**Robot vacuum that also wipes, with a self-emptying dock**

**Who and why**
- For homes with mostly hard floors and some short-pile rugs.
- Owners want clean floors daily and don't want to handle dust.

**What it does**
- Vacuums and wipes by itself, mapping the rooms even in the dark.
- Returns to a dock that recharges it and empties its bin.

**Size and mass**
- Robot: at most 350 mm across and 105 mm high, to pass under furniture.
- Dock: at most 310 mm wide, 160 mm deep and 320 mm high, without its cord.
- Both together: at most 5 kg.

**Performance**
- Runs 2.3 hours at its lowest setting; recharges within 6 hours.
- Suction of at least 2,500 Pa.
- Holds at least 150 ml of dust and 150 ml of water.
- Dock stores at least 2 litres of dust, removed without touching it.
- Sweeps at least 40 mm beyond its own body.
- Crosses door sills of 12 mm.
- Notices a frontal touch at 3 N or less.
- Doesn't drive down stairs.

**Power and safety**
- Dock: 230 V, 815 W while emptying, for an ordinary European wall socket.
- Household appliance safety to EN 60335-1 and EN 60335-2-2.

**Use and care**
- Indoors, with dust, hair and splashes of clean water.
- Bin, filter and wiping cloth come out without tools.
- Battery and worn sweeping parts can be changed with a screwdriver.

**Volume and cost**
- 100,000 sets a year.
- Shop price €249, so a factory cost of at most €80 for robot and dock.
- Processes and suppliers are open.

# The design

## What the brief asks of the machine

I allow 2.4 kg for the robot and 0.25 kg for water and dirt: 26 N on the floor, at most 13 N on each driven wheel. Three cases size the drive:

- **Sill.** A 65 mm wheel against a 12 mm edge has a lever of √(32.5² − 20.5²) = 25 mm, so 13 N needs 0.33 N m.
- **Docking.** Two contacts at 1.1 N and a seal at 4 N push back with 6.2 N: 6.2 / 2 × 0.0325 = 0.10 N m per wheel. The mop's drag, at most about 3.5 N, makes it 0.16, above the rated torque but briefly within the peak.
- **Run time.** A pack of 14.4 V and 2.6 Ah holds 37 Wh, which over 2.3 hours allows 16 W.

## Layouts weighed

| Choice | Taken | Alternative, and why it loses |
|---|---|---|
| Outline | Round, 315 mm | A square front at the 350 mm limit has corners 247 mm from the axle's middle and needs a 495 mm circle to turn |
| Mapping | Lidar in a turret | A camera needs light; the turret adds 16 mm above the top plate and stays within the height |
| Pick-up | Open mouth, two side brushes | A roller adds a motor, a reducer and a part that winds up hair; the cost aim decides |
| Wiping | Floating plate with a cloth | Turning pads need two more drives |
| Dust in the dock | Disposable bag | A loose bin brings the owner back to the dust |

## From floor to bin

The throat is 80 × 10 mm; at 10 m/s it passes 8 l/s. A soft lip stands 4.5 mm off the floor in front, to let crumbs in, and 0.3 mm behind. Air rises past a flap into the bin, through foam and a pleated filter, and on to a bought 3,000 Pa blower.

Bin and tank share one drawer in the rear bay. The tank has about 4,500 mm² × 44.7 mm, less a finger recess and draft: 185 ml. The dust room has 8,050 mm² × 30.7 mm below its filter frame, less 45 ml for the filter's basket and 15 ml for recess, ribs and draft: about as much.

The side brushes sit 127 mm from the centre and reach 81 mm, so they sweep 49 mm past the buffer strip. A body this round leaves 66 mm on a corner's diagonal; about 17 mm stays unswept.

A small pump feeds a trough along the mop plate, whose holes grow with distance from the inlet. Two 1.2 N springs press the plate; with its wet weight I estimate 3.5 N on the floor. More would take load from the wheels.

## Drives

| Axis | Needs | Has |
|---|---|---|
| Wheel | 0.16 N m docking, 0.33 on a sill | 0.12 rated, 0.35 peak, 90 rpm (0.31 m/s) |
| Side brush | about 0.02 N m | 0.04 rated, 0.15 peak, 160 rpm |
| Lidar head | about 0.003 N m | 0.003 rated, 0.010 peak, 6 Hz |

Both wheel and brush use brushed motors of size 370, which the cost aim favours over brushless ones. Wheel stages of 12:48, 12:48 and 12:44 give 58.7:1. Modules grow from 0.5 to 0.8 with the torque; at peak the last teeth carry 0.35 / 0.0176 = 20 N. The brush train gives 49:1.

The greased gear case is also the wheel's swing arm. The wheel overhangs two sintered bushes, so 13 N at the tyre puts 13 × 26 / 17 = 20 N on the outer one. The arm drops 55.4 × sin 27° = 25 mm. Its spring pulls with about 9.7 N on a 26 mm lever, or 4.5 N at the tyre. That is below the lightest wheel load, which I estimate at just under 6 N, so the arms stay on their stops on a flat floor.

## Touching furniture and meeting sills

A T-shaped leaf spring holds the bumper out. Its two arms give about 0.92 N/mm and start 1 mm bent; a light barrier trips after 1.5 mm, at 2.3 N. Full travel is 4 mm.

Below the bumper the chassis has a 32° ramp from 15 mm down to 8 mm, so a sill lifts the nose instead of pressing the bumper.

## The dock under suction

The motor draws 13 kPa. Inside the lid's seal, 258 × 117 mm, that is about 390 N. Flat 2 mm ABS would bow, so the chamber has 7 mm flutes and the lid deep ribs. The bag's room is about 19,600 mm² × 130 mm, or 2.5 litres.

An open port of 30 mm would spill dust as the bag is lifted out. So a rubber flap, 3 mm wider all round, is glued by its upper edge to the card's inner side. The air pushes it into the bag, for which I estimate 0.1 kPa, and it springs shut when the motor stops.

Two horns on the dock enter the bin's finger recesses and centre a robot that arrives 10 mm aside. The recesses also serve the hand that pulls the bin.

## Materials and processes

At 100,000 sets, a single-cavity mould with a 40 s cycle runs 1,100 hours a year, so tools pay for nearly every shape. Parts need draft and even walls; slides are kept for openings across the pull.

| Pieces | Material | Process |
|---|---|---|
| Chassis, shells, bin, arm cases, wheel boxes, bag chamber | ABS | Injection moulding |
| Dock lower shell | ABS V0 | Injection moulding |
| Dock base, motor shroud, battery door | PC-ABS V0 | Injection moulding |
| Bumper window, contact carrier, dock panel | PC, dyed to pass infrared | Injection moulding |
| Gears | Acetal and PA6, alternating in the wheel drives | Injection moulding |
| Brush cases and lids, bumper guides | Acetal | Injection moulding |
| Tyres, brush hubs, mouth lip, buffer strip | TPE | Moulding, the first two over hard cores |
| Flaps, fill plug, water socket | Silicone | Pressing |
| Gaskets, foam filters | Foam | Die cutting |
| Bag's shutter | Rubber EPDM | Die cutting |
| Axles, caster stem | Steel C10C | Cold heading, zinc plating |
| Dock contacts, charging pads | Phosphor bronze, brass | Stamping, nickel plating |
| Bumper spring | Stainless steel 301 | Stamping |

Motors, blower, pump, lidar, battery, sensors, fine filter, bag and mains supply are bought.

## Leads, assembly and service

The main board lies between the brush motors, with plugs along its edges. Leads to arms and bumper have slack; those to the charging pads snap into hooks under the deck, clear of the sliding bin. In the dock, the motor's mains lead has its own channel.

The chassis takes caster, sensors and bumper spring first, then arms and wheel boxes. The wheel springs are hooked once the boxes are screwed down, through slots in their roofs, so nobody closes a box against a stretched spring. Brush drives, mouth, fan, duct and board follow, then the top shell and bumper.

Four screws open the battery door and one releases each brush. A wheel arm needs the mop, the bumper, the top shell and its wheel box off.

## Check against the brief

| Target | Verdict |
|---|---|
| Robot 350 × 105 mm | Met: 317 mm over buffer and bin lip, without the soft bristles; 93 mm high |
| Dock 310 × 160 × 320 mm | Met: 274 × 159 × 284 mm, over horns and rear ribs |
| Mass 5 kg | Met: 2.4 + 2.0 = 4.4 kg |
| 2.3 h run | To be tested at 16 W; at the full 40 W it is 0.9 h |
| 6 h charge | To be tested: 2.6 Ah / 0.6 A = 4.3 h, plus the slow end |
| Suction 2,500 Pa | Blower rated 3,000 Pa; at the mouth to be tested |
| Dust, water 150 ml | Met: about 185 ml each |
| Dock store 2 litres | Volume met: 2.5 litres, lifted out in a bag by its card; a flap shuts the bag's port and makes the bag dearer; whether hair can hold it open is to be tested |
| Sweep 40 mm past body | Met: 49 mm |
| 12 mm sill | To be tested: torque margin is only 0.02 N m, and a smooth tyre would need a grip of 25 / 20.5 = 1.2, so its lugs must hook the edge. If they slip, they must be deeper; if the motor stalls, the gearing lower |
| Touch 3 N | To be tested: 2.3 N from the spring alone, and the bumper's friction comes on top |
| Stairs | To be tested; three sensors look down ahead and at the front flanks, none behind. In reverse only a rule in the controller is to guard it: it backs only over floor that has already borne its wheels |
| Mapping in the dark, rugs | To be tested |
| Docking, emptying | To be tested: on a floor just wiped the tyres need a grip of up to (6.2 + 3.5) / 2 / 6 = 0.8, with the mop's drag; without it the collar's seal must be softer |
| 230 V, 815 W | Met: 800 W motor, 15 W for the rest; 3.5 A through a CEE 7/17 plug |
| EN 60335 | To be tested |
| Splashes, dust, hair | To be tested: the main board's shield leaves its plugs bare, and they may need a cover |
| Care without tools, screwdriver service | Met: bin latch, filter tab and the cloth's hook tape work by hand; the battery takes four screws, each brush one |
| €80 | Not costed, and to be summed from prices before release; the open mouth, brushed motors and moulded gears serve it |

Open until release:

- At 0.3 m/s the robot carries 0.12 J and the leaf takes only about 0.01 J. It must slow to √(2 × 0.01 / 2.65) = 0.09 m/s when its front sensors see something; harder knocks are to be tested.
- The bin's emptying port, 26 × 15 mm, is narrower than the 30 mm bore behind it and may clog first; if it does, it must be widened.
- The mop can't lift itself, so it comes off for rugs. A lift needs another drive: will the buyer let owners take the mop off by hand before rugs are cleaned? No answer is in yet.
- The dock has no relief valve; the chamber must bear the full suction when the bag is blocked. Its stress and sag are still to be worked out. With the bag blocked the motor also lacks cooling air, and its own thermal cut-out must stop it. If either falls short, a valve must be added.

## Stairs and walls behind

- With no sensor behind, the controller must let the robot back only over floor it has already crossed forward, as it does on leaving the dock. Once it has been switched off, or lifted, which the wheels' drop switches show, no floor counts as crossed. The rule is still to be programmed. The robot's release waits for a test of this rule at a stair; if it fails, the chassis needs a cliff sensor behind.
- The cord leaves straight backward, and a dock pushed hard against a wall would crush it. Two ribs on the dock's back therefore reach 17 mm past the cord's bushing. The flat cord, 3.4 mm thick, can turn down there with 17 − 3.4 = 13.6 mm inside its bend, and pass to either side under the ribs, which end 12 mm above the floor. The dock is then 142 + 17 = 159 mm deep, and its open lid leans on the wall at about 98°, still past upright.

design.py (build123d, millimetres) builds the pieces and their assembly, and ends with product, the parts list, where each made piece names the folder of its shop programs. Its other words: bodies: what moves as one, the first standing still; joins: how the copies of a body hold; joints: a tree, each at 0 in the pose drawn; stops: copies that meet at the end of a range; couples: gears, screws, belts and cables; followers: pushed along until they touch; springs: their two ends; cables: drawn only; order: each copy with the way it comes from, and how far; show: about six seconds of the product at work; bends: pressed aside as the other moves; limbs: a latch, tab or flap that bends as part of its piece; yearly: how many are made in a year; spec: the ratings, loads, sizes and flows of such a product; drives: what moves each axis. Part 1 of 4:

FILE: design.py
"""Lidar robot vacuum and mop with a self-emptying dock. The robot's nose points to -y, its left is +x."""
import functools
import math

from build123d import *


# ---- Moulding
WALL = 2
DRAFT = 0.6
LEAN = 0.7  # draft of the robot's outer wall
SHUT_OFF = 3.5  # lean of an edge along which the mould's halves shut on each other
COVE, RIB_COVE = WALL / 2, WALL / 4  # fillets inside a wall's corner, and at the foot of a rib or boss
SMALL, LARGE = 2.2, 2.9  # thread-forming screws
PILOT = {SMALL: 1.8, LARGE: 2.3}
CLEAR = {SMALL: 2.6, LARGE: 3.3}
BOSS = {SMALL: 4.8, LARGE: 6.2}

# ---- Robot, outside
RADIUS = 157.5
BELLY = 10
FLOOR = BELLY + WALL
DECK = 72
CEILING = DECK - WALL
RIM = 76
TOP = 77
HEIGHT = 93
PLATE_R, PLATE_WALL = 143, 2.4
SKIRT_Z = 20  # where the white shell meets the black chassis
SHELL_Y = 2  # front ends of the rear wall
VENT_Y, VENT_Z, VENT_PITCH, VENTS = (22, 54), 39, 3, 8
INSET_HALF, INSET_Z = 52, 65  # black inset in the rear rim
TURRET = (0, -48)
TURRET_R, CAP_Z, POST_R = 37, 87.5, 34
POST_ANGLES = (270, 30, 150)
STRIP_W, STRIP_T = 66, 0.5
BUTTON = (0, -113)
BUTTON_D = 24
ROCKER, ROCKER_SEAT, ROCKER_TILT = (12, 48.5), 155.9, 12  # main switch in the right flank: y, z
TAB_ANGLES, TAB_SPAN, TAB_CATCH = (30, 150, 210, 330), 7, 65  # snaps of the top plate

# ---- Bumper
BUMPER_Z, BUMPER_WALL, BUMPER_STROKE = 17, 2.4, 4
BUMPER_Y = SHELL_Y - BUMPER_STROKE - 0.5
WINDOW_Z, WINDOW_DROP, WINDOW_STEP, WINDOW_END = (33, 57), 28, (60, 66), 81
WINDOW_RECESS, WINDOW_T, WINDOW_CORNER = 1.2, 1.6, 3
BUFFER_Z, BUFFER_END, BUFFER_T = (20, 30), 59, 1.9
BUFFER_PEGS, BUFFER_PEG_Z = (0, 60, -60, 110, -110), 26
RETAINER_Z, RETAINER_T, RETAINER_IN = 16, 1.8, 147.6
RETAINER_ANGLES, RETAINER_R = (35, 58, 82), 151.6  # screws, from the nose
BUMPER_BOSS_Z, HOOK_X, HOOK_Y = (19.2, 24.4), (19, 31), -140  # two hooks slide under the deck, between cheeks that keep the nose in the middle
GUIDE, GUIDE_R, GUIDE_SEAT, BUMPER_SWAY = (135, -31), 3.5, 14.4, 2.4  # bushes that guide the bumper, and how far it yields sideways
FLAG_X, BARRIER_Y, BARRIER_Z, BARRIER_PEG = 36, -126, 18.2, -5.6  # a flag breaks its beam after 1.5 mm
EYE_X, EYE_Z = (0, 70, -70), 45  # obstacle sensors behind the window
LEAF_HALF, LEAF_Y, LEAF_Z, LEAF_T = 50, -147.6, 37, 0.5  # 0.9 N at rest, 2.3 N at the beam, 4.6 N at full stroke
LEAF_SCREW, LEAF_PEG, LEAF_END, LEAF_BEND = (0, -129), (0, -123.5), -121, 4 * LEAF_T

# ---- Front of the chassis
FRONT_R, FRONT_TOP, GROOVE_Z, GROOVE_RIBS = 155, 15.7, 13, (62, 74)  # ribs across the groove, from the nose
KEEL_AT, KEEL_R, KEEL_Z, RAMP = (0, 12), 155.8, 8, 32  # the ramp under the nose takes a sill of 15 mm

# ---- Wheels: an arm's x runs from pivot to axle, its z outward
WHEEL_D, WHEEL_W, TRACK = 65, 16, 230
AXLE_Z = WHEEL_D / 2
PINION, PINION_W, PINION_BORE = 12, 4, 2
PROFILE_SHIFT = 0.3
WHEEL_STAGES = ((0.5, 48), (0.6, 48), (0.8, 44))  # module, teeth of the driven gear
STAGE_X = [sum(m * (PINION + z) / 2 for m, z in WHEEL_STAGES[:k]) for k in range(4)]
ARM = STAGE_X[3]
WHEEL_RATIO = math.prod(z / PINION for m, z in WHEEL_STAGES)
ARM_X, ARM_DEPTH, ARM_NOSE_R, ARM_TAIL_R = 85, 17, 15, 21
ARM_DROP = 27
ARM_SCREWS = ((-10.8, 0), (40, 16.4), (40, -16.4))
COLLAR_R, STUB_R = 14.3, 4.5
LEVER, LEVER_R, LEVER_T = 26, 4, 3
FINGER, FINGER_D, FINGER_END = (1.2, 29.6), 3.2, 10.3  # on the lever; it works the drop switch
SPRING_X, SPRING_D, SPRING_WIRE, SPRING_COILS = 101.3, 7, 0.8, 52  # 9.7 N, or 4.5 N at the tyre: the arms stay on their stops with the mop on
SPRING_FREE = (SPRING_COILS + 1) * SPRING_WIRE + 2 * (SPRING_D - 2 * SPRING_WIRE)  # inside the hooks; wound with no initial tension
SPRING_BAR = (25, 28)  # the bar in the wheel box that the spring hooks round
SPRING_LENGTH = ARM - LEVER_R + SPRING_BAR[0]  # the hooks reach 5.5 further, into the lever's eye and round the bar
WHEEL_AT = TRACK / 2 - WHEEL_W / 2 - ARM_X
HUB_R = 28.5
WELL = ((84.4, -72, 2), (106.5, -72, 2), (106.5, -40.5, 3.5), (126, -40.5, 2), (126, 35.5, 2), (84.4, 35.5, 2))
BOX_TOP = 68
BOX_SCREWS = ((77.4, -28), (115, -47.6), (133, 8))
SWITCH_LEVER, SWITCH_PEG = 0.8, 1.9  # a pressed lever stands 1 mm past its switching point and 0.5 short of its case
DROPPED = Vector(FINGER).rotate(Axis.Z, -ARM_DROP)
DROP_SWITCH = (91.2, DROPPED.X - ARM + FINGER_D / 2 + SWITCH_LEVER, AXLE_Z + DROPPED.Y)  # switches in the last 2 mm of the wheel's drop
ARM_PIN_Z, ARM_PIN_L = (0.8, 2), 16
MOTOR_D, MOTOR_L, MOTOR_PILOT, MOTOR_HOLES, MOTOR_TAPPED = 24.4, 30.8, 6.4, 17, 3.8  # size 370

# ---- Caster
CASTER = (0, -114)
CASTER_TRAIL, ROLLER_D, ROLLER_W, FORK_R, FORK_TOP = 5.5, 17, 11, 17, 24.2
STEM_Z, SOCKET_TOP, CASTER_PIN_SEAT = 19.2, 34, 2.92
FORK_SKIRT, FORK_SKID = BELLY + 0.5, 3

# ---- Side brushes
BRUSH = (82, -97)
BRUSH_TURN = (24, -24)  # the outer tuft of the left and the right brush, from the nose
BRUSH_REACH, BRUSH_ARM, TUFT_ROOT, BRUSH_Z = 81, 40, 43, 5.3
BRUSH_MODULE, BRUSH_TEETH, BRUSH_OUT_TEETH = 0.5, 42, 48
BRUSH_FOLD = 35  # the gear train is folded back beside its output
BRUSH_CASE_Z, BRUSH_LID_Z, BRUSH_WALL = 14.5, 26.4, 1.8
BRUSH_PIN_Z, BRUSH_PIN_L = 13.3, 14
BRUSH_EARS = ((-18, 0), (33, 14.5), (33, -14.5))
BRUSH_RATIO = (BRUSH_TEETH / PINION) ** 2 * BRUSH_OUT_TEETH / PINION

# ---- Inside the robot, all
FLOOR_R, GATE = 141, (42, 0)
SHELL_SCREWS, SHELL_SCREW_Z = ((53, -123), (139, 23), (70, 122)), 50
BATTERY, BATTERY_Y, BATTERY_ROOF = (75, 68, 20), -55, 35
BAY_TAIL = 10  # room behind the pack for its plug and lead
DOOR_HALF, DOOR_SCREWS = (48.5, 36.2), ((43, -80), (43, -22))
BOARD, BOARD_Y, BOARD_Z, BOARD_T = (88, 100), -82, 41, 1.6
BOARD_SCREWS = ((25, -126), (35, -38))
SHIELD, SHIELD_TOP = (33.5, -38.5, 38), 55  # half width, front and rear on the board; the plugs stand outside
KEY_BOARD, KEY_BOARD_Z, KEY_SCREW = (40, 26), 63, (16, BUTTON[1])
BUTTON_ROOT, BUTTON_PEGS, KEY_TRAVEL = 24, ((27, 3), (27, -3)), 0.25
LIDAR_TAIL, LIDAR_EARS, LIDAR_EAR_R, LIDAR_EAR_Z = 115, (60, 170, 250, 340), 41, 61
CLIFFS = ((0, -138, 0), (123, -61, 244), (-123, -61, -64))  # x, y, turn
CLIFF_EAR, CLIFF_EAR_Z = 11.5, 17
WALL_EYE, WALL_EYE_Z, WALL_EYE_PEG = (-136, -15), 40, 7
SPEAKER = (-64, -2)
SPEAKER_D = 28  # outside diameter
SPEAKER_H = 5  # depth over all
SPEAKER_RIM = 2  # width of the gasket on the rim
SPEAKER_RIM_H = 0.6  # gasket thickness
SPEAKER_TRAY = 2.6  # basket depth, rim to floor
SPEAKER_FLOOR = 22  # diameter of the basket's floor
SPEAKER_CUP = 13.5  # magnet cup diameter
SPEAKER_VENT = 2.2  # vents in the floor
MOUTH_HALF, MOUTH_Y, MOUTH_TOP, MOUTH_SCREW = 40, (20, 30), 41, (34, 7)  # 8 l/s rise through the throat at 10 m/s
LIP_FRONT, LIP_GAP, LIP_T = 12, (4.5, 0.3), 1.5  # gaps to the floor before and behind the throat
LIP_STUDS = [(x, 36) for x in (-30, 0, 30)] + [(x, 8.5) for x in (-20, 0, 20)]
SEAL_Y = 33  # rear faces of mouth and duct
INLET, OUTLET, EMPTY = (-8, 36, 21, 36), (-4, 52, 50, 57), (-13, 13, 21, 36)  # ports: x from, to, z from, to
FAN, FAN_R, FAN_Z, FAN_EARS, FAN_EAR_R, FAN_EAR_Z = (93, 77), 31, (16, 41), (120, 230, 305), 36, 23
FAN_GASKET_T = 3
DUCT = ((-11, 8, 4), (81.4, 8, 10), (81.4, 42, 4), (113, 61, 12), (113, 96, 14), (77, 96, 12), (60, 70, 10), (60, SEAL_Y, 2), (-11, SEAL_Y, 3))
DUCT_Z, DUCT_TOP, DUCT_SCREWS = 43, 68, ((0, 1), (68, 1), (91, 114))
BIN_HALF, BIN_Y, BIN_REAR, BIN_Z, BIN_TOP, BIN_WALL = 58, 35, 155, 13.5, 60, 1.8
BAY_HALF = BIN_HALF + 0.6
TANK_X, DUST_X = -16.6, -14.2  # faces of the wall between tank and dust room
WELD_RIDGE, LID_TONGUE, LID_FOAM = 0.3, 1.5, 2
FILTER, FILTER_Z, PREFILTER_T, PLEATS, PLEAT_H = (-7, 49, 62, 132), 46, 3, 24, 12
FILL = (-37, 120)
VALVE, VALVE_HOLE = (-48, 20.5), 6.1  # x, z
GRIP_X, GRIP_W, GRIP_Z = 35, 24, (27, 33)  # two finger recesses, with the heights of their lip and roof
LATCH_X, LATCH_ROOT, LATCH_Y, LATCH_BEND = (GRIP_X - 8, GRIP_X + 8), 112, 134, 4
BIN_SWITCH = (48.8, BIN_Y + 0.4 - SWITCH_LEVER, 18)
PUMP, PUMP_EAR, PUMP_Z = (-98, 82), 14, 21
NOZZLE, TROUGH_HALF = (-72, 51), 118
MOP_Y, MOP_R, MOP_Z, MOP_T, MOP_TOP, MOP_RAMP = 45, 148, 3, 1.6, 7.2, 42
MOP_LEGS, MOP_LEG_W, MOP_BARB, MOP_LEG_BEND, MOP_FLOAT = ((126, 53), (66, 110)), 8.7, 17, 3.5, (-1.2, BELLY - MOP_TOP)
MOP_SPRING, MOP_SPRING_D, MOP_SPRING_WIRE, MOP_SPRING_COILS, MOP_SPRING_FREE = (70, 88), 9, 0.5, 4, 14.3  # 1.2 N each; with its weight the wet mop presses with 3.5 N
MOP_SPRING_Z = (MOP_Z + MOP_T, 13.5)
PAD_X, PAD_Z, PAD_W, PAD_T, PAD_Y, PAD_SCREW_Y = 30, 70, 12, 0.4, 154.75, 146.5
PAD_SEAT = PAD_Y - PAD_T - 0.15  # room for the pad's bend
CARRIER_SCREW = (43, 130)
LEAD_HOOKS, LEAD_LIP = ((-18, 44), (-10, 78), (-2, 112)), CEILING - 2  # keep the leads of pads and dock receiver clear of the bin

# ---- Dock, about the middle of its plan
DOCK_Y = 247.5
DOCK_W, DOCK_D, DOCK_H, DOCK_CORNER = 274, 135, 284, 19
DOCK_DRAFT, DOCK_WALL = 0.55, 2.2
FOOT_H, SEAM_Z, SLEEVE_TOP, FLANGE_TOP, LID_Z = 1.5, 116, 271.5, 274.3, 274.5
PANEL_TOP, PANEL_WRAP = 85, 55  # the panel wraps so far round the corners
HOLLOW_R, HOLLOW_DEPTH, HOLLOW_Z = 234, 18, (99, 109)
LENS, LENS_Z = (18, 3.6), 123
CONTACT_W, CONTACT_H, CONTACT_T, CONTACT_NOSE = 9, 8, 0.4, -54.8  # 1.1 N each when docked
CONTACT_Y, CONTACT_SCREW_Z, CONTACT_BEND = -42.5, 38, 2 * CONTACT_T
DOCKED = 39.5  # from where the robot stands to its place on the contacts
BASE_TOP = FOOT_H + WALL
DOCK_POSTS = ((118, 46), (118, -46))
DOCK_SCREWS, DOCK_SCREW_Z = ((128, 20), (98, 58)), 5.5
DOCK_FEET = ((100, 36), (90, -54))
PANEL_SCREW, PANEL_TAB_Y, PANEL_LUG = (101, 20), -55, 106
PORT, PORT_Z, COLLAR_Y = (40, 31), 29.5, -49.7
HORN_Z, HORN_TIP, HORN_PLAY = 21, -71, 1  # two horns enter the bin's finger recesses and centre it from 10 mm aside
RISER_HALF, RISER_Y, RISER_TOP, RISER_SCREW, RISER_TAB_Y = 22, (41, 61), 258, (26, 20), 50
BAG_PORT_D, BAG_PORT_Z = 30, 236
CHAMBER_Z, CHAMBER_HALF, CHAMBER_Y, CHANNEL_HALF, CHANNEL_Y, LEDGE_Y, LEDGE_Z = 129, 127, (-59, 55), 44, 39.4, 22, 202
FLUTE_PITCH, FLUTES, FLUTE_DEPTH = 25, 9, 7  # flutes and ribs carry the motor's 13 kPa
CARD_HALF, CARD_Y, CARD_T = 32, 32.9, 2
BAG_Z = CHAMBER_Z + 12
TURBINE, TURBINE_R, TURBINE_Z = (73.5, -2), 48, (8, 118)
SHROUD_Z, SHROUD_TOP, SHROUD_EARS, SHROUD_EAR_R = 20, 125, (100, 215, 335), 56.5
DOCK_BOARD, DOCK_BOARD_AT, DOCK_BOARD_SCREW = (76, 66), (-70, -6, 10), (33.5, 28.5)
SUPPLY, SUPPLY_EAR = (-71, 42, 10), 32
CORD, CORD_SIZE, CORD_HOLE = (-72, 52), (5.6, 3.4), (11.1, 9.9)  # x, z; flat cord H03VVH2-F 2 x 0.75
SPACER_X, SPACER_Z, SPACER_Y = 114, (12, 100), 88  # ribs that keep a wall off the cord; it passes under them
LEAD_Y = 31  # channel for the motor's lead
PLUG, PLUG_R, PLUG_L = (20, 108), 19.25, 58
BEACON_Z, BEACON_Y, BEACON_SCREW = 62, -34, 19
HINGE_X, HINGE_Y, HINGE_Z, LID_OPEN = 3.5 * FLUTE_PITCH, 63.4, 278.5, 100
HINGE_SEAT, HINGE_EYE = 2.96, 3.2

CUT, KEEP = Mode.SUBTRACT, Mode.INTERSECT
FRONTWARD = Plane.XZ  # sketch x, z; heights run toward -y
SIDEWAYS = Plane.YZ  # sketch y, z; heights run toward +x


# ======== Sketches and features
def tan(angle):
    return math.tan(math.radians(angle))


def polar(r, angle, about=(0, 0)):
    return about[0] + r * math.cos(math.radians(angle)), about[1] + r * math.sin(math.radians(angle))


def both(*points):
    """The points and their mirror images across the middle."""
    return [(side * p[0], *p[1:]) for side in (1, -1) for p in points]


def rect(x0, x1, y0, y1, r=0):
    with BuildSketch(mode=Mode.PRIVATE) as sketch:
        with Locations(((x0 + x1) / 2, (y0 + y1) / 2)):
            RectangleRounded(abs(x1 - x0), abs(y1 - y0), r) if r else Rectangle(abs(x1 - x0), abs(y1 - y0))
    return sketch.face()


def disc(r, at=(0, 0)):
    return Face(Wire.make_circle(r, Plane(origin=at[:2])))


def polygon(points, r=0):
    """Corners (x, y), rounded by r, or (x, y, radius)."""
    face = Face(Wire.make_polygon([p[:2] for p in points]))
    for p in points:
        if radius := (p[2] if len(p) > 2 else r):
            face = face.fillet_2d(radius, [face.vertices().sort_by_distance(p[:2])[0]])
    return face if face.normal_at().Z > 0 else -face


def hull(*circles):
    """A band drawn round circles (x, y, r), given anticlockwise."""
    pairs = list(zip(circles, circles[1:] + circles[:1]))
    normals = [math.degrees(math.atan2(b[1] - a[1], b[0] - a[0]) - math.acos((a[2] - b[2]) / math.dist(a[:2], b[:2]))) for a, b in pairs]
    edges = []
    for (a, b), before, after in zip(pairs, normals[-1:] + normals, normals):
        edges.append(Edge.make_three_point_arc(*(polar(a[2], before + (after - before) % 360 * k / 2, a) for k in range(3))))
        edges.append(Edge.make_line(polar(a[2], after, a), polar(b[2], after, b)))
    return Face(Wire(edges))


def grown(face, by):
    return Face(face.outer_wire().offset_2d(by, kind=Kind.INTERSECTION)) if by else face


def drafted(face, z0, z1, draft=DRAFT, on=Plane.XY):
    """The sketch at height z0, drawn to z1 and narrowing on the way."""
    if not draft:
        return on * Solid.extrude(Pos(0, 0, z0) * face, (0, 0, z1 - z0))
    end = grown(face, -abs(z1 - z0) * tan(draft))
    return on * Solid.make_loft([Pos(0, 0, z0) * face.outer_wire(), Pos(0, 0, z1) * end.outer_wire()], ruled=True)


def at_height(shape, z):
    return shape.edges().filter_by_position(Axis.Z, z - 0.001, z + 0.001)


def coved(body, r, top):
    """The body, rounded wherever two faces meet at 30 degrees or more below its top."""
    body, normals = body.solid(), {}
    for face in body.faces():
        for edge in face.edges():
            normals.setdefault(edge, []).append(face.normal_at(edge @ 0.5))
    return body.fillet(r, [edge for edge, pair in normals.items() if pair[0].get_angle(pair[-1]) >= 30 and edge.center().Z < top - 1])


def rounded(face, z0, z1, r, draft=DRAFT):
    """The drafted sketch, with its edge at z1 rounded."""
    body = drafted(face, z0, z1, draft)
    return body.fillet(r, at_height(body, z1))


def footed(face, z0, z1, r=COVE, draft=DRAFT):
    """The drafted sketch, with a fillet round its foot on the wall at z0."""
    body = drafted(face, z0, z1, draft)
    sole = drafted(grown(face, r + 0.1), z0, z0 - math.copysign(0.2, z1 - z0), 0)
    whole = (body + sole).solid()
    return whole.fillet(r, [edge for edge in at_height(whole, z0) if body.distance_to(edge @ 0.5) < r / 2])


def turned(profile, at=(0, 0), start=0, arc=360):
    """A section of (r, z) or (r, z, corner radius), revolved about an upright axis."""
    return Pos(*at[:2]) * Rot(0, 0, start) * Solid.revolve(Plane.XZ * polygon(profile), arc, Axis.Z)


def peg(d, z0, z1, at=(0, 0), draft=DRAFT, on=Plane.XY):
    return on * turned([(0, z0), (d / 2, z0), (d / 2 - abs(z1 - z0) * tan(draft), z1), (0, z1)], at)


def pad(face, z0, z1, draft=DRAFT, on=Plane.XY):
    add(drafted(face, z0, z1, draft, on))


def pocket(face, z0, z1, draft=DRAFT, on=Plane.XY):
    add(drafted(face, z0, z1, draft, on), mode=CUT)


def posts(points, d, z0, z1, draft=DRAFT, on=Plane.XY):
    add([peg(d, z0, z1, p, draft, on) for p in points])


def footed_posts(points, d, z0, z1, r=RIB_COVE):
    """Posts with a fillet round the foot."""
    out, sole = d / 2 + r + 0.1, z0 - math.copysign(0.2, z1 - z0)
    add([turned([(0, sole), (out, sole), (out, z0), (d / 2, z0, r), (d / 2 - abs(z1 - z0) * tan(DRAFT), z1), (0, z1)], p) for p in points])


def holes(points, d, z0, z1, draft=0, on=Plane.XY):
    add([peg(d, z0, z1, p, draft, on) for p in points], mode=CUT)


def bosses(points, screw, root, top, on=Plane.XY):
    """Screw bosses from a wall at root, cored down to it."""
    posts(points, BOSS[screw] + 2 * abs(top - root) * tan(DRAFT), root, top, on=on)
    holes(points, PILOT[screw], top, root, DRAFT if abs(top - root) > 8 else 0, on)


def footed_holes(points, d, z0, z1, r=COVE):
    """Drafted blind holes with a fillet round the bottom."""
    add([turned([(0, z0), (d / 2, z0), (d / 2 - abs(z1 - z0) * tan(DRAFT), z1, r), (0, z1)], p) for p in points], mode=CUT)


def footed_bosses(points, screw, root, top):
    footed_posts(points, BOSS[screw] + 2 * abs(top - root) * tan(DRAFT), root, top)
    holes(points, PILOT[screw], top, root, DRAFT if abs(top - root) > 8 else 0)


def dowels(points, root, seat, high=1.6):
    """Posts from root to a seat, each with a peg that locates what lies on it."""
    posts(points, 3.6, root, seat)
    posts(points, SWITCH_PEG, seat, seat + math.copysign(high, seat - root), 0)


def lead_in(points, d, z, inward, size=0.3):
    """Chamfers the mouths of holes that open at z and run up (1) or down (-1)."""
    add([turned([(0, z), (d / 2 + size, z), (d / 2 - 0.2, z + inward * (size + 0.2)), (0, z + inward * (size + 0.2))], p) for p in points], mode=CUT)


def towers(points, top):
    """Tall bosses on the chassis floor, cored from below up to a short pilot hole."""
    footed_posts(points, 7.6, FLOOR, top)
    holes(points, 4.4, BELLY, top - 8, DRAFT)
    holes(points, PILOT[SMALL], top, top - 8)


def tube(outer, inner, z0, z1, at=(0, 0)):
    """A drafted ring wall that stands on z0."""
    lean = abs(z1 - z0) * tan(DRAFT)
    return turned([(inner / 2, z0), (outer / 2, z0), (outer / 2 - lean, z1), (inner / 2 + lean, z1)], at)


def footed_tube(outer, inner, z0, z1, at=(0, 0)):
    """The same with fillets at its foot."""
    lean, a, b = (z1 - z0) * tan(DRAFT), inner / 2 - RIB_COVE - 0.1, outer / 2 + RIB_COVE + 0.1
    return turned([(a, z0), (a, z0 - 0.2), (b, z0 - 0.2), (b, z0), (outer / 2, z0, RIB_COVE), (outer / 2 - lean, z1), (inner / 2 + lean, z1), (inner / 2, z0, RIB_COVE)], at)


def skin(z):
    """The robot's outer radius at a height."""
    return RADIUS - (z - BUMPER_Z) * tan(LEAN)


def band(inner, outer, z0, z1):
    """A ring between two distances from the robot's outer wall."""
    return turned([(skin(z0) + inner, z0), (skin(z0) + outer, z0), (skin(z1) + outer, z1), (skin(z1) + inner, z1)], start=90)


def from_nose(r, angle):
    return polar(r, angle - 90)


def teeth(module, count, shift):
    """Teeth of 20 degrees with backlash, each flank an arc through three points of its involute; one points along x."""
    pitch = module * count / 2
    base, root, tip = pitch * math.cos(math.radians(20)), pitch - module * (1.25 - shift), pitch + module * (0.95 + shift)
    thick = module * (math.pi / 2 + 2 * shift * tan(20) - 0.1)
    roll = lambda r: math.tan(math.acos(base / r)) - math.acos(base / r) if r > base else 0
    half = lambda r: math.degrees(thick / 2 / pitch + roll(pitch) - roll(r))
    flank = [root, pitch + module * shift, tip]
    edges = []
    for k in range(count):
        a, b = 360 * k / count, 360 * (k + 1) / count
        rise, fall = [polar(r, a - half(r)) for r in flank], [polar(r, a + half(r)) for r in flank[::-1]]
        edges += [Edge.make_three_point_arc(*rise), Edge.make_line(rise[-1], fall[0]), Edge.make_three_point_arc(*fall), Edge.make_line(fall[-1], polar(root, b - half(root)))]
    return Face(Wire(edges))


def meshed(turn, bearing, count):
    """The turn of a pinion that meshes with a gear, from the gear's turn and the bearing from pinion to gear."""
    return bearing - (turn - bearing - 180 - 180 / count) * count / PINION


def bent_strip(points, thick, width, radius):
    """A strip along x, bent through (y, z) points of its middle."""
    with BuildSketch(mode=Mode.PRIVATE) as section:
        with BuildLine():
            FilletPolyline(*points, radius=radius + thick / 2)
            offset(amount=thick / 2, side=Side.BOTH)
        make_face()
        for end, before in ((points[0], points[1]), (points[-1], points[-2])):
            way = (Vector(end) - Vector(before)).normalized()
            with Locations(Vector(end) + way * thick):
                Rectangle(2 * thick, 2 * thick, mode=CUT)
    return drafted(section.face(), -width / 2, width / 2, 0, SIDEWAYS)


def flats(d, across):
    return disc(d / 2) & rect(-d, d, -across / 2, across / 2)


# ======== Chassis and covers
def brush_place(side):
    return Location((side * BRUSH[0], BRUSH[1], 0), (0, 0, 90 + 90 * side))


def placed(place, points):
    return [tuple((place * Pos(*p)).position)[:2] for p in points]


BRUSH_SCREWS = [p for side in (1, -1) for p in placed(brush_place(side), BRUSH_EARS)]
CLIFF_SCREWS = [polar(CLIFF_EAR, turn, (x, y)) for x, y, turn in CLIFFS]
FAN_SCREWS = [polar(FAN_EAR_R, a, FAN) for a in FAN_EARS]
PUMP_SCREWS = [(PUMP[0] + side * PUMP_EAR, PUMP[1]) for side in (1, -1)]
LIDAR_SCREWS = [polar(LIDAR_EAR_R, a, TURRET) for a in LIDAR_EARS]
GUARD_POSTS = [polar(POST_R, a, TURRET) for a in POST_ANGLES]
RETAINER_SCREWS = both(*(from_nose(RETAINER_R, a) for a in RETAINER_ANGLES))
SHROUD_SCREWS = [polar(SHROUD_EAR_R, a, TURBINE) for a in SHROUD_EARS]


def switch_pegs(x, y, facing=1):
    """The two holes of a microswitch whose top lies at y and faces +y, or -y."""
    return [(x + 3.25, y - 5 * facing), (x - 3.25, y - 5 * facing)]


def well(side):
    return polygon([(side * x, y, r) for x, y, r in WELL])


def saddles(side):
    """The two bores that a wheel arm swings in."""
    return [peg(2 * r + 0.4, side * x0, side * x1, (-ARM, AXLE_Z), 0, SIDEWAYS) for r, x0, x1 in ((COLLAR_R, 80, 86), (STUB_R, 105, 110))]


def drop_stop_y():
    """Where the flank of a dropped arm meets the floor's edge."""
    slope = math.radians(ARM_DROP) + math.asin((ARM_TAIL_R - ARM_NOSE_R) / ARM)
    return -ARM + ((AXLE_Z - FLOOR) * math.cos(slope) - ARM_NOSE_R) / math.sin(slope)


def front_wall(z0, z1, inset=0):
    """What lies inside the rim of the chassis's front."""
    r0, r1 = (FRONT_R - inset + (z - FRONT_TOP) * tan(DRAFT) for z in (z0, z1))
    return turned([(0, z0), (r0, z0), (r1, z1), (0, z1)], start=90)


def keel(inner, root, low, r):
    """A floor at root that dips from the radius inner to a keel, and rises from r as the ramp."""
    return turned([(0, root), (inner, root), (KEEL_R - 1, low), (r, low), (r + (FRONT_TOP - low) / tan(RAMP), FRONT_TOP), (0, FRONT_TOP)], KEEL_AT, 90)


def guide_slot(side):
    """Free outward and backward; its slanted edge turns a push on the flank into a stroke."""
    (x, y), r = GUIDE, GUIDE_R + 0.2
    corners = [(0, 0.2), (BUMPER_SWAY, 0.2), (BUMPER_SWAY, BUMPER_STROKE - 0.2), (-BUMPER_SWAY, BUMPER_STROKE - 0.2)]
    return hull(*[(side * (x + u), y + v, r) for u, v in corners][::side])


def rear_half(r=160):
    """What lies behind the front ends of the dished rim."""
    return drafted(rect(-r, r, SHELL_Y, r), BELLY, SKIRT_Z, SHUT_OFF)


def bin_notch():
    """The gap in the dished rim that the bin slides through."""
    return drafted(rect(-BAY_HALF - 0.5, BAY_HALF + 0.5, 100, 200), SKIRT_Z, FLOOR, SHUT_OFF)


def front_room():
    """What lies above the front's floor and ramp."""
    return keel(KEEL_R - 2.2, FLOOR, KEEL_Z + 2.4, KEEL_R)


def make_chassis():
    bx, by = BATTERY[0] / 2 + 1, BATTERY[1] / 2 + 1
    with BuildPart() as chassis:
        # front with its ramp, the groove under the bumper and the ribs that the bumper rides on
        belly = keel(KEEL_R - 2.8, BELLY, KEEL_Z, KEEL_R) & front_wall(KEEL_Z, FRONT_TOP)
        add(belly)
        add(front_room() & (front_wall(KEEL_Z, GROOVE_Z, 1.8) + peg(2 * RADIUS, GROOVE_Z, SKIRT_Z, draft=0)), mode=CUT)
        ribs = [Rot(0, 0, side * a) * rect(-0.7, 0.7, 0.6 - FRONT_R, -RETAINER_IN) for a in GROOVE_RIBS for side in (1, -1)]
        ribs += [rect(side * RETAINER_IN, side * (FRONT_R - 0.3), BUMPER_Y - 2, BUMPER_Y + 0.5) for side in (1, -1)]
        add([drafted(rib, BELLY, FRONT_TOP) & belly for rib in ribs])
        add(drafted(rect(-160, 160, -160, SHELL_Y + 0.6), FRONT_TOP, KEEL_Z), mode=KEEP)
        # floor and the dished rear
        posts([(0, 0)], 2 * FLOOR_R, BELLY, FLOOR, 0)
        add(turned([(0, KEEL_Z), (3, KEEL_Z), (7.5, BELLY), (0, BELLY)], GATE))  # dimple where the sprue is cut off
        add(turned([(0, BELLY + 0.6), (2.4, BELLY + 0.6), (5.5, FLOOR), (0, FLOOR)], GATE), mode=CUT)
        dish = turned([(140, BELLY), (151, BELLY), (157.1, 15), (157.3, SKIRT_Z), (155.3, SKIRT_Z), (155.2, 16, WALL), (150.3, FLOOR, WALL), (140, FLOOR)], start=270)
        add(dish & rear_half())
        for side in (1, -1):
            end = drafted(rect(side * FLOOR_R, side * 160, SHELL_Y + 0.7, SHELL_Y + 2.9), FLOOR - 1, SKIRT_Z)
            add(end & turned([(0, BELLY), (150, BELLY), (156, 15), (156.2, SKIRT_Z), (0, SKIRT_Z)], start=90))
        # bay for the bin, with its stops and its latch tongue
        add(bin_notch(), mode=CUT)
        for side in (1, -1):
            corners = [(55.5, BIN_Y - 2), (BAY_HALF + 1.8, BIN_Y - 2), (BAY_HALF + 1.8, 139), (BAY_HALF - 0.4, 139), (BAY_HALF - 0.4, BIN_Y + 0.2), (55.5, BIN_Y + 0.2)]
            add(footed(polygon([(side * x, y, 1.2 if k == 4 else 0.7) for k, (x, y) in enumerate(corners)]), FLOOR, 38))
        add(drafted(polygon([(LATCH_Y, FLOOR), (LATCH_Y + 5, FLOOR), (LATCH_Y + 0.8, BIN_Z - 0.2), (LATCH_Y, BIN_Z - 0.2)]), LATCH_X[0], LATCH_X[1], 0, SIDEWAYS))
        for x in (LATCH_X[0] - 1.5, LATCH_X[1]):
            pocket(rect(x, x + 1.5, LATCH_ROOT, 160), BELLY, FLOOR, 0)
        # wheel wells
        for side in (1, -1):
            add(footed(grown(well(side), WALL + 0.2), FLOOR, AXLE_Z))
            add(rounded(well(side), AXLE_Z, FLOOR, COVE), mode=CUT)
            add(drafted(grown(well(side), -0.4), BELLY, FLOOR + COVE, 0) & drafted(rect(-160, 160, drop_stop_y(), 50), BELLY, FLOOR + COVE, 0), mode=CUT)
            add(saddles(side), mode=CUT)
        footed_bosses(both(*BOX_SCREWS), LARGE, FLOOR, AXLE_Z)
        # caster well and the post of the bumper spring
        add(footed(disc(FORK_R + 3.2, CASTER), FLOOR, FORK_TOP + 2.8))
        fillet(at_height(chassis, FORK_TOP + 2.8), 1.5)
        footed_posts([CASTER], 8, FORK_TOP + 2.8, SOCKET_TOP)
        footed_bosses([LEAF_SCREW], SMALL, FORK_TOP + 2.8, LEAF_Z)
        dowels([LEAF_PEG], FORK_TOP + 2.8, LEAF_Z)
        # battery bay, open downward
        add(footed(rect(-DOOR_HALF[0] - 2.3, DOOR_HALF[0] + 2.3, BATTERY_Y - DOOR_HALF[1] - 2.3, BATTERY_Y + DOOR_HALF[1] + BAY_TAIL + 2.3, 5), FLOOR, FLOOR + WALL))
        add(footed(rect(-bx - WALL, bx + WALL, BATTERY_Y - by - WALL, BATTERY_Y + by + BAY_TAIL + WALL, 4), FLOOR + WALL, BATTERY_ROOF))
        fillet(at_height(chassis, BATTERY_ROOF), WALL)
        pad(rect(-6, 6, CASTER[1] + FORK_R + 2, BATTERY_Y - by - 1), FLOOR, FLOOR + 3)
        posts(both(*DOOR_SCREWS), 5.4, FLOOR, FLOOR + 8)
        pocket(rect(-DOOR_HALF[0] - 0.3, DOOR_HALF[0] + 0.3, BATTERY_Y - DOOR_HALF[1] - 0.3, BATTERY_Y + DOOR_HALF[1] + BAY_TAIL + 0.3, 3.3), BELLY, FLOOR)
        add(rounded(rect(-bx, bx, BATTERY_Y - by, BATTERY_Y + by + BAY_TAIL, 2), FLOOR, BATTERY_ROOF - WALL, COVE), mode=CUT)
        for x in (30, -30):
            pad(rect(x - 0.8, x + 0.8, BATTERY_Y + by - 0.6, BATTERY_Y + by + BAY_TAIL + 1), BATTERY_ROOF - WALL, FLOOR + 4)
        pocket(rect(11, 25, -20, -11.4, 2), BATTERY_ROOF - WALL, BATTERY_ROOF, 0)
        holes(both(*DOOR_SCREWS), PILOT[SMALL], FLOOR, FLOOR + 8)
        add(rounded(disc(FORK_R + 1.2, CASTER), BELLY, FORK_TOP + 0.8, COVE), mode=CUT)
        posts([CASTER], 8, FORK_TOP + 0.8, FORK_TOP)
        holes([CASTER], 4.2, FORK_TOP, SOCKET_TOP)
        # screw wells for the top shell, towers and bosses
        footed_posts(both(*SHELL_SCREWS), 11, FLOOR, SHELL_SCREW_Z + WALL, COVE)
        holes(both(*SHELL_SCREWS), 7.4, BELLY, SHELL_SCREW_Z, DRAFT)
        holes(both(*SHELL_SCREWS), CLEAR[LARGE], SHELL_SCREW_Z, SHELL_SCREW_Z + WALL)
        towers(both(BOARD_SCREWS[0]), BOARD_Z)
        bosses(both(BOARD_SCREWS[1]), SMALL, BATTERY_ROOF, BOARD_Z)
        holes(both(BOARD_SCREWS[1]), PILOT[SMALL], BATTERY_ROOF - WALL, BATTERY_ROOF)
        towers(DUCT_SCREWS, DUCT_Z)
        pad(Pos(*WALL_EYE) * rect(-0.75, 0.75, 2.8, WALL_EYE_PEG), FLOOR, WALL_EYE_Z - 0.3)
        towers([WALL_EYE], WALL_EYE_Z)
        dowels([(WALL_EYE[0], WALL_EYE[1] + WALL_EYE_PEG)], FLOOR, WALL_EYE_Z)
        footed_bosses(BRUSH_SCREWS, SMALL, FLOOR, BRUSH_LID_Z - BRUSH_WALL)
        bosses(CLIFF_SCREWS, SMALL, FLOOR - 0.6, CLIFF_EAR_Z)
        bosses(both((FLAG_X, BARRIER_Y)), SMALL, FLOOR, BARRIER_Z)
        dowels(both((FLAG_X, BARRIER_Y + BARRIER_PEG)), FLOOR, BARRIER_Z)
        footed_bosses(FAN_SCREWS, SMALL, FLOOR, FAN_EAR_Z - 1.5)
        footed_bosses(PUMP_SCREWS, SMALL, FLOOR, PUMP_Z)
        dowels(switch_pegs(*BIN_SWITCH[:2]), FLOOR, BIN_SWITCH[2], 5)
        # speaker ring, fork of the water socket, nozzle over the mop
        add(tube(SPEAKER_D + 3.2, SPEAKER_D + 0.1, FLOOR, FLOOR + 3, SPEAKER))
        holes([SPEAKER], SPEAKER_D - 2 * SPEAKER_RIM, FLOOR, FLOOR - 0.5)
        holes([SPEAKER] + [polar(7.5, 60 * k, SPEAKER) for k in range(6)], 4.5, BELLY, FLOOR)
        pad(rect(VALVE[0] - 6.5, VALVE[0] + 5, 23, 25), FLOOR, VALVE[1] + 4)
        add(drafted(hull((*VALVE, 3), (VALVE[0], VALVE[1] + 20, 3.3)), -22, -26, 0, FRONTWARD), mode=CUT)
        add(turned([(0, FLOOR), (1.65, FLOOR), (1.6, FLOOR + 5), (1.8, FLOOR + 5.2), (1.5, FLOOR + 8), (0, FLOOR + 8)], NOZZLE))  # barb for a hose of 2.5 mm bore
        holes([NOZZLE], 1.3, BELLY, FLOOR + 8)
        # openings in the floor
        pocket(rect(-MOUTH_HALF, MOUTH_HALF, *MOUTH_Y, 2), BELLY, FLOOR, 0)
        holes(both(MOUTH_SCREW), CLEAR[SMALL], BELLY, FLOOR)
        holes(LIP_STUDS, 3, BELLY, FLOOR)
        holes(both(BRUSH), 15.4, BELLY, FLOOR)
        add([drafted(Pos(x, y) * Rot(0, 0, turn) * rect(-6.2, 6.2, -2.7, 2.7, 1), BELLY, FLOOR, 0) for x, y, turn in CLIFFS], mode=CUT)
        pocket(Pos(*CLIFFS[0][:2]) * rect(-7.6, 7.6, 0, 3.4), FLOOR, FLOOR + COVE, 0)  # the front sensor sits in the fillet of the caster's well
        add([drafted(guide_slot(side), BELLY, FLOOR + COVE, 0) for side in (1, -1)], mode=CUT)
        # slots and catches of the mop's legs, pockets of its springs
        for side, (x, y) in ((side, leg) for side in (1, -1) for leg in MOP_LEGS):
            pocket(rect(side * (x - 1.2), side * (x + 1.6), y - 4.3, y + 4.3), BELLY, FLOOR, 0)
            pad(rect(side * (x + 1.6), side * (x + 3.5), y - 4.3, y + 4.3), FLOOR, MOP_BARB + MOP_FLOAT[0])
        footed_posts(both(MOP_SPRING), MOP_SPRING_D + 4.6, FLOOR, MOP_SPRING_Z[1] + WALL)
        footed_holes(both(MOP_SPRING), MOP_SPRING_D + 1, BELLY, MOP_SPRING_Z[1], 0.4)
        lead_in(both(MOP_SPRING), MOP_SPRING_D + 1, BELLY, 1, 0.8)
    return chassis.part


def rim_section(bottom):
    """The rear wall and its rim, which slopes down to the deck."""
    return [(140, DECK), (146, DECK), (154, RIM, 2), (skin(RIM), RIM, 0.8), (skin(bottom), bottom), (skin(bottom) - WALL, bottom), (skin(RIM - WALL) - WALL, RIM - WALL), (154.3, RIM - WALL), (146.5, CEILING), (140, CEILING)]


def tab_sector(section, angle, spare=0):
    return turned(section, start=angle - TAB_SPAN / 2 - spare, arc=TAB_SPAN + 2 * spare)


def hook_windows():
    """Windows in the deck over the lead hooks. Each leaves a lip, with a nib that the leads snap past."""
    return [drafted(rect(x - 5.5, x + 4, y - 3, y + 3), DECK, LEAD_LIP, SHUT_OFF) - drafted(rect(x - 7, x - 3.8, y - 4, y + 4), LEAD_LIP, CEILING - 0.6) for x, y in LEAD_HOOKS]

def make_top_shell():
    with BuildPart() as shell:
        add(turned(rim_section(SKIRT_Z), start=270) & drafted(rect(-170, 170, SHELL_Y, 170), RIM, SKIRT_Z))
        add(turned([(0, CEILING), (146, CEILING), (146, DECK), (0, DECK)], start=90))
        add(turned([(140, CEILING), (150, CEILING), (150, DECK), (140, DECK)], start=90) & drafted(rect(-170, 170, -170, SHELL_Y + 1), CEILING, DECK, 0))
        # opening for the bin, notch for the black inset, side vents
        pocket(rect(-BAY_HALF - 0.5, BAY_HALF + 0.5, 100, 170), SKIRT_Z, BIN_TOP + BIN_WALL + 0.4)
        add(drafted(rect(-INSET_HALF - 0.3, INSET_HALF + 0.3, 100, 170), BIN_TOP, RIM + 1) - peg(2 * PLATE_R + 0.6, 0, 100, draft=0), mode=CUT)
        slits = [rect(*VENT_Y, VENT_Z + k * VENT_PITCH, VENT_Z + k * VENT_PITCH + 1.4, 0.6) for k in range(VENTS)]
        add([drafted(slit, side * 140, side * 160, 0, SIDEWAYS) for slit in slits for side in (1, -1)], mode=CUT)
        # cheeks for the bumper's hooks, seat and hole of the main switch, bosses, catches and pegs
        for side in (1, -1):
            x = HOOK_X[1] + 0.1
            pad(polygon([(side * u, y) for u, y in ((x + 0.6, -146), (x + 1.5, -146), (x + 1.5, HOOK_Y + 5), (x, HOOK_Y + 5), (x, -145))]), CEILING, CEILING - 2.6)
        y, z = ROCKER
        pocket(rect(y - 5.6, y + 5.6, z - 7.9, z + 7.9, 1), -ROCKER_SEAT, -160, 0, SIDEWAYS)
        pocket(rect(y - 4.35, y + 4.35, z - 6.7, z + 6.7), -150, -160, 0, SIDEWAYS)
        bosses(both(*SHELL_SCREWS), LARGE, CEILING, SHELL_SCREW_Z + WALL)
        bosses(LIDAR_SCREWS, SMALL, CEILING, LIDAR_EAR_Z + WALL)
        bosses(both(KEY_SCREW), SMALL, CEILING + 0.8, KEY_BOARD_Z + BOARD_T)
        posts(both(CARRIER_SCREW), BOSS[SMALL], DECK, TOP - PLATE_WALL)
        holes(both(CARRIER_SCREW), PILOT[SMALL], CEILING, TOP)
        for angle in TAB_ANGLES:
            add(tab_sector([(PLATE_R + 0.15, TAB_CATCH), (PLATE_R + 1.7, TAB_CATCH), (PLATE_R + 1.8, CEILING + 0.5), (PLATE_R + 0.1, CEILING + 0.5)], angle))
            add(tab_sector([(PLATE_R - 2.4, CEILING), (PLATE_R + 0.1, CEILING), (PLATE_R + 0.1, DECK), (PLATE_R - 2.4, DECK)], angle, 0.2), mode=CUT)
        pegs = [(BUTTON[0] + x, BUTTON[1] + y) for x, y in BUTTON_PEGS]
        posts(pegs, 4, DECK, DECK + 1)
        posts(pegs, 1.9, DECK + 1, TOP - PLATE_WALL - 0.1, 0)
        holes([TURRET], 62, CEILING, DECK)
        holes([BUTTON], 18, CEILING, DECK)
        holes(GUARD_POSTS, CLEAR[SMALL], CEILING, DECK)
        for x, y in LEAD_HOOKS:
            pad(rect(x - 5, x + 5.2, y - 2.5, y + 2.5), CEILING, LEAD_LIP - 1.2)
        add(hook_windows(), mode=CUT)
    return shell.part


def strip_outline(spare):
    face = rect(-STRIP_W / 2 - spare, STRIP_W / 2 + spare, -150, TURRET[1]) - disc(TURRET_R + 1.1 - spare, TURRET)
    return (face & disc(PLATE_R - 0.6 + 20 * spare)).face()


def make_top_plate():
    under = TOP - PLATE_WALL
    with BuildPart() as plate:
        add(turned([(0, TOP), (PLATE_R - 0.1, TOP, 0.5), (PLATE_R, DECK), (PLATE_R - 1.3, DECK), (PLATE_R - 1.4, under), (0, under)], start=90))
        add(tube(188, 185.8, under, DECK))  # rib
        add(tube(2 * TURRET_R + 2, 2 * TURRET_R - 4, TOP, TOP + 1.2, TURRET))
        pocket(strip_outline(0.1), TOP - STRIP_T, TOP + 2, 0)
        holes([TURRET], 2 * TURRET_R - 4, under, TOP)
        holes(GUARD_POSTS, 5.5, under, TOP + 2)
        holes([BUTTON], BUTTON_D, under, TOP)
        hook = [(PLATE_R - 1.3, DECK), (PLATE_R, DECK), (PLATE_R, TAB_CATCH), (PLATE_R + 0.7, TAB_CATCH), (PLATE_R + 0.7, TAB_CATCH - 0.5), (PLATE_R - 0.2, TAB_CATCH - 2.5), (PLATE_R - 1.15, TAB_CATCH - 2.5)]
        add([tab_sector(hook, angle) for angle in TAB_ANGLES])
    return plate.part


def make_button_strip():
    with BuildPart() as strip:
        extrude(strip_outline(0), STRIP_T, dir=(0, 0, 1))
        holes([BUTTON], BUTTON_D, 0, STRIP_T)
    return strip.part


def make_button():
    with BuildPart() as button:
        r = BUTTON_D / 2 - 0.3
        add(turned([(0, TOP + 0.5), (r - 0.1, TOP + 0.5, 0.5), (r, DECK + 1), (r - 1.2, DECK + 1), (r - 1.3, TOP - 1), (0, TOP - 1)], start=90))
        pad(rect(r - 1, BUTTON_ROOT + 1, -2.5, 2.5), DECK + 1, DECK + 2, 0)  # flexure, its foot held down by the top plate
        pad(rect(BUTTON_ROOT, BUTTON_ROOT + 6, -6, 6, 1), DECK + 1, TOP - PLATE_WALL, 0)
        holes(BUTTON_PEGS, 2, DECK, TOP)
        posts([(0, 0)], 2.6, TOP - 1, KEY_BOARD_Z + BOARD_T + 4.3)
    return button.part


def make_turret_guard():
    with BuildPart() as guard:
        add(turned([(0, HEIGHT), (TURRET_R - 0.1, HEIGHT, 1), (TURRET_R, CAP_Z), (TURRET_R - 1.6, CAP_Z), (TURRET_R - 1.7, HEIGHT - 1.8), (0, HEIGHT - 1.8)], start=90))
        bosses([polar(POST_R, a) for a in POST_ANGLES], SMALL, HEIGHT - 1.8, DECK)
    return guard.part


def make_contact_carrier():
    under_rim = turned([(120, INSET_Z), (154, INSET_Z), (154, RIM - 1), (146, DECK - 1), (145, CEILING), (120, CEILING)], start=270)
    with BuildPart() as carrier:
        add(turned(rim_section(INSET_Z), start=270))
        add(drafted(rect(-INSET_HALF, INSET_HALF, 100, 170), INSET_Z, RIM + 1), mode=KEEP)
        holes([(0, 0)], 2 * PLATE_R + 1, INSET_Z, RIM)
        for side in (1, -1):  # ears, seats and bosses of the pads
            x, y = side * CARRIER_SCREW[0], CARRIER_SCREW[1]
            add(drafted(hull((x, y, 4), (x, y + 7, 4)), RIM, CEILING - WALL) & under_rim)
            x = side * PAD_X
            add(drafted(rect(x - PAD_W / 2 - 1.5, x + PAD_W / 2 + 1.5, 148, PAD_SEAT), INSET_Z, RIM - 0.6) & band(-1, 5, INSET_Z, RIM))
            pocket(rect(x - PAD_W / 2 - 0.4, x + PAD_W / 2 + 0.4, PAD_SEAT - 0.15, 170), RIM + 1, INSET_Z)
            add(peg(BOSS[SMALL], RIM, INSET_Z, (x, PAD_SCREW_Y)) & under_rim)
        holes(both((PAD_X, PAD_SCREW_Y)), PILOT[SMALL], INSET_Z, DECK - 0.4)
        holes(both(CARRIER_SCREW), CLEAR[SMALL], CEILING - WALL, CEILING)
    return carrier.part


def make_charging_pad():
    y, z = PAD_Y - PAD_T / 2, INSET_Z - PAD_T / 2
    with BuildPart() as contact:
        add(bent_strip([(PAD_SCREW_Y - 4, z), (y, z), (y, RIM - 1)], PAD_T, PAD_W, 0.4))
        holes([(0, PAD_SCREW_Y)], CLEAR[SMALL], z - 1, z + 1)
    return contact.part


def make_battery_door():
    with BuildPart() as door:
        pad(rect(-DOOR_HALF[0], DOOR_HALF[0], BATTERY_Y - DOOR_HALF[1], BATTERY_Y + DOOR_HALF[1] + BAY_TAIL, 3), FLOOR, BELLY)
        holes(both(*DOOR_SCREWS), CLEAR[SMALL], BELLY, FLOOR)
    return door.part


def make_battery_pad():
    with BuildPart() as foam:
        extrude(rect(-30, 30, -22, 22, 3), 1.5)
    return foam.part


def make_board_shield():
    half, front, rear = SHIELD
    under, seat = SHIELD_TOP - 1.2, BOARD_Z + BOARD_T
    with BuildPart() as shield:
        outline = rect(-half, half, BOARD_Y + front, BOARD_Y + rear, 4)
        pad(grown(outline, -1), under, under - 1.8)
        pocket(grown(outline, -2.2), under - 1.8, under)
        pad(outline, under, SHIELD_TOP, 0)
        for x, y in both(*BOARD_SCREWS):
            pad(hull((x, y, 4.2), (0.8 * x, BOARD_Y + 0.8 * (y - BOARD_Y), 4.6)), under, SHIELD_TOP, 0)
        posts(both(*BOARD_SCREWS), 7.6, under, seat)
        holes(both(*BOARD_SCREWS), 5.2, SHIELD_TOP, seat + 1.2, DRAFT)
        holes(both(*BOARD_SCREWS), CLEAR[SMALL], seat, seat + 2)
    return shield.part


def bare_board(size, screws):
    with BuildPart() as board:
        extrude(rect(-size[0] / 2, size[0] / 2, -size[1] / 2, size[1] / 2, 3), BOARD_T)
        holes(screws, 2.7, 0, BOARD_T)
    return board.part


MAIN_HOLES = [(x, y - BOARD_Y) for x, y in both(*BOARD_SCREWS)]
KEY_HOLES = both((KEY_SCREW[0], 0))
DOCK_HOLES = both(DOCK_BOARD_SCREW, (DOCK_BOARD_SCREW[0], -DOCK_BOARD_SCREW[1]))


def make_main_board():
    return bare_board(BOARD, MAIN_HOLES)


def make_button_board():
    return bare_board(KEY_BOARD, KEY_HOLES)


def make_dock_board():
    return bare_board(DOCK_BOARD, DOCK_HOLES)


# ======== Bumper
def window_outline(spare):
    """The window as seen from the front and from the side."""
    (low, high), (inner, outer) = WINDOW_Z, (from_nose(RADIUS, a)[0] for a in WINDOW_STEP)
    half = [(170, high + spare), (170, WINDOW_DROP - spare), (outer - spare, WINDOW_DROP - spare), (inner - spare, low - spare)]
    front = drafted(polygon(half + [(-x, z) for x, z in half[::-1]]), 0, 170, 0, FRONTWARD)
    end = from_nose(RADIUS, WINDOW_END)[1] - 0.2 + spare
    side = drafted(polygon([(-180, WINDOW_DROP - spare), (end, WINDOW_DROP - spare, WINDOW_CORNER + spare), (end, high + spare, WINDOW_CORNER + spare), (-180, high + spare)]), -170, 170, 0, SIDEWAYS)
    return front & side


def inner_wall_y(x, z):
    return -math.sqrt((skin(z) - BUMPER_WALL) ** 2 - x ** 2)


def eye_y(x):
    """Where the nose of an obstacle sensor ends, behind the window."""
    return inner_wall_y(abs(x) + 6, EYE_Z) - 0.5


WALL_PORT = ((-154.4, -24.8), (-153.4, -24.8), (-153.4, -10), (-145, -10), (-145, -50), (-147, -50), (-147, -60), (-154.4, -60))  # plan of the wall sensor's port


def make_bumper():
    lip = DECK + 0.4
    with BuildPart() as bumper:
        add(turned([(RADIUS, BUMPER_Z), (skin(RIM), RIM, 0.8), (154, RIM, 2), (148.3, lip + 1.2), (148.3, lip + 0.2), (skin(lip) - BUMPER_WALL, lip), (RADIUS - BUMPER_WALL, BUMPER_Z)], start=90))
        pocket(rect(-170, 170, BUMPER_Y, 170), BUMPER_Z, RIM, 0)
        add(window_outline(0.15) & band(-WINDOW_RECESS, 2, BUMPER_Z, RIM), mode=CUT)
        # bosses, flags, hooks under the deck and the ports behind window and buffer
        low, high = BUMPER_BOSS_Z
        for angle in (*RETAINER_ANGLES, *(-a for a in RETAINER_ANGLES)):
            pad(hull((*from_nose(RETAINER_R, angle), BOSS[SMALL] / 2), (*from_nose(RADIUS - 2.6, angle), 1.4)), high, low)
        holes(RETAINER_SCREWS, PILOT[SMALL], low, high)
        for side in (1, -1):
            x = side * FLAG_X
            pad(rect(x - 0.7, x + 0.7, inner_wall_y(x, BUMPER_Z) - 1, BARRIER_Y - 13), high, BARRIER_Z)
            add(drafted(rect(*(side * x for x in HOOK_X), CEILING - 2.3, CEILING - 0.1), RADIUS, -HOOK_Y, on=FRONTWARD) & band(-40, -1.8, BUMPER_Z, RIM))
        for x in EYE_X:
            sleeve = drafted(rect(x - 7.4, x + 7.4, EYE_Z - 3.9, EYE_Z + 3.9, 2), RADIUS, -eye_y(x) - 4, on=FRONTWARD)
            add(sleeve & band(-40, -1.8, BUMPER_Z, RIM))
            pocket(rect(x - 6, x + 6, EYE_Z - 2.5, EYE_Z + 2.5, 1), 100, 170, 0, FRONTWARD)
        pocket(polygon(WALL_PORT), EYE_Z - 3, EYE_Z + 3, 0)
        holes([(x, BUFFER_PEG_Z) for x in BUFFER_PEGS], 3, 100, 170, on=FRONTWARD)
    return bumper.part


def make_bumper_window():
    with BuildPart() as window:
        add(band(-WINDOW_RECESS, WINDOW_T - WINDOW_RECESS, BUMPER_Z, RIM))
        add(window_outline(0), mode=KEEP)
    return window.part


def make_buffer_strip():
    low, high = BUFFER_Z
    with BuildPart() as strip:
        crown = skin(BUFFER_PEG_Z) + BUFFER_T
        add(turned([(skin(low), low), (crown - 0.1, low, 0.6), (crown, BUFFER_PEG_Z), (crown - 0.1, high, 0.6), (skin(high), high)], start=270 - BUFFER_END, arc=2 * BUFFER_END))
        for x in BUFFER_PEGS:  # barbs that push through the bumper
            root, catch = math.sqrt((skin(BUFFER_PEG_Z) + 0.9) ** 2 - x ** 2), -inner_wall_y(abs(x) + 1.9, BUFFER_PEG_Z + 1.9)
            add(FRONTWARD * turned([(0, root), (1.45, root), (1.45, catch), (1.95, catch), (1, catch - 2), (0, catch - 2)], (x, BUFFER_PEG_Z)))
    return strip.part


def make_bumper_retainer():
    seat, inside = RETAINER_Z + RETAINER_T, RADIUS - BUMPER_WALL - 0.15
    with BuildPart() as retainer:
        add(turned([(RETAINER_IN, RETAINER_Z), (RADIUS - 0.5, RETAINER_Z), (RADIUS - 0.5, BUMPER_Z), (inside, BUMPER_Z), (inside, seat), (RETAINER_IN, seat)], start=90))
        pocket(rect(-170, 170, BUMPER_Y, 170), RETAINER_Z, seat, 0)
        posts(RETAINER_SCREWS, 6.6, seat, BUMPER_BOSS_Z[0], 0)  # cups for the screws, and lugs for the guides
        for x, y in both(GUIDE):
            pad(hull((x, y, 3.4), (math.copysign(RETAINER_IN - 1.5, x), y - 3, 4.6)), RETAINER_Z, seat + 0.8, 0)
        bosses(both(GUIDE), SMALL, RETAINER_Z, RETAINER_Z + 5.6)
        holes(RETAINER_SCREWS, 4.6, RETAINER_Z, seat)
        holes(RETAINER_SCREWS, CLEAR[SMALL], seat, BUMPER_BOSS_Z[0])
    return retainer.part


def make_bumper_guide():
    under = BELLY - 0.2
    with BuildPart() as guide:
        add(turned([(0, under - 1.5), (GUIDE_R + 2.5, under - 1.5), (GUIDE_R + 3.2, under - 0.8), (GUIDE_R + 3.2, under), (GUIDE_R, under), (GUIDE_R, FLOOR + 0.5), (GUIDE_R - 0.1, RETAINER_Z), (0, RETAINER_Z)]))
        holes([(0, 0)], 4.7, under - 1.5, GUIDE_SEAT, DRAFT)
        holes([(0, 0)], CLEAR[SMALL] - 0.2, GUIDE_SEAT, RETAINER_Z)
    return guide.part


def make_bumper_spring():
    y, z = LEAF_Y + LEAF_T / 2, LEAF_Z + LEAF_T / 2
    with BuildPart() as leaf:
        add(bent_strip([(LEAF_END, z), (y, z), (y, LEAF_Z - 6)], LEAF_T, 8, LEAF_BEND))
        pad(rect(-LEAF_HALF, LEAF_HALF, LEAF_Z - 11, LEAF_Z - 3.5, 1), -LEAF_Y, -LEAF_Y - LEAF_T, 0, FRONTWARD)
        holes([LEAF_SCREW], CLEAR[SMALL], z - 1, z + 1)
        holes([LEAF_PEG], 2, z - 1, z + 1)
    return leaf.part


# ======== Wheel modules
def arm_outline(inset=0):
    return hull((0, 0, ARM_NOSE_R - inset), (ARM, 0, ARM_TAIL_R - inset))
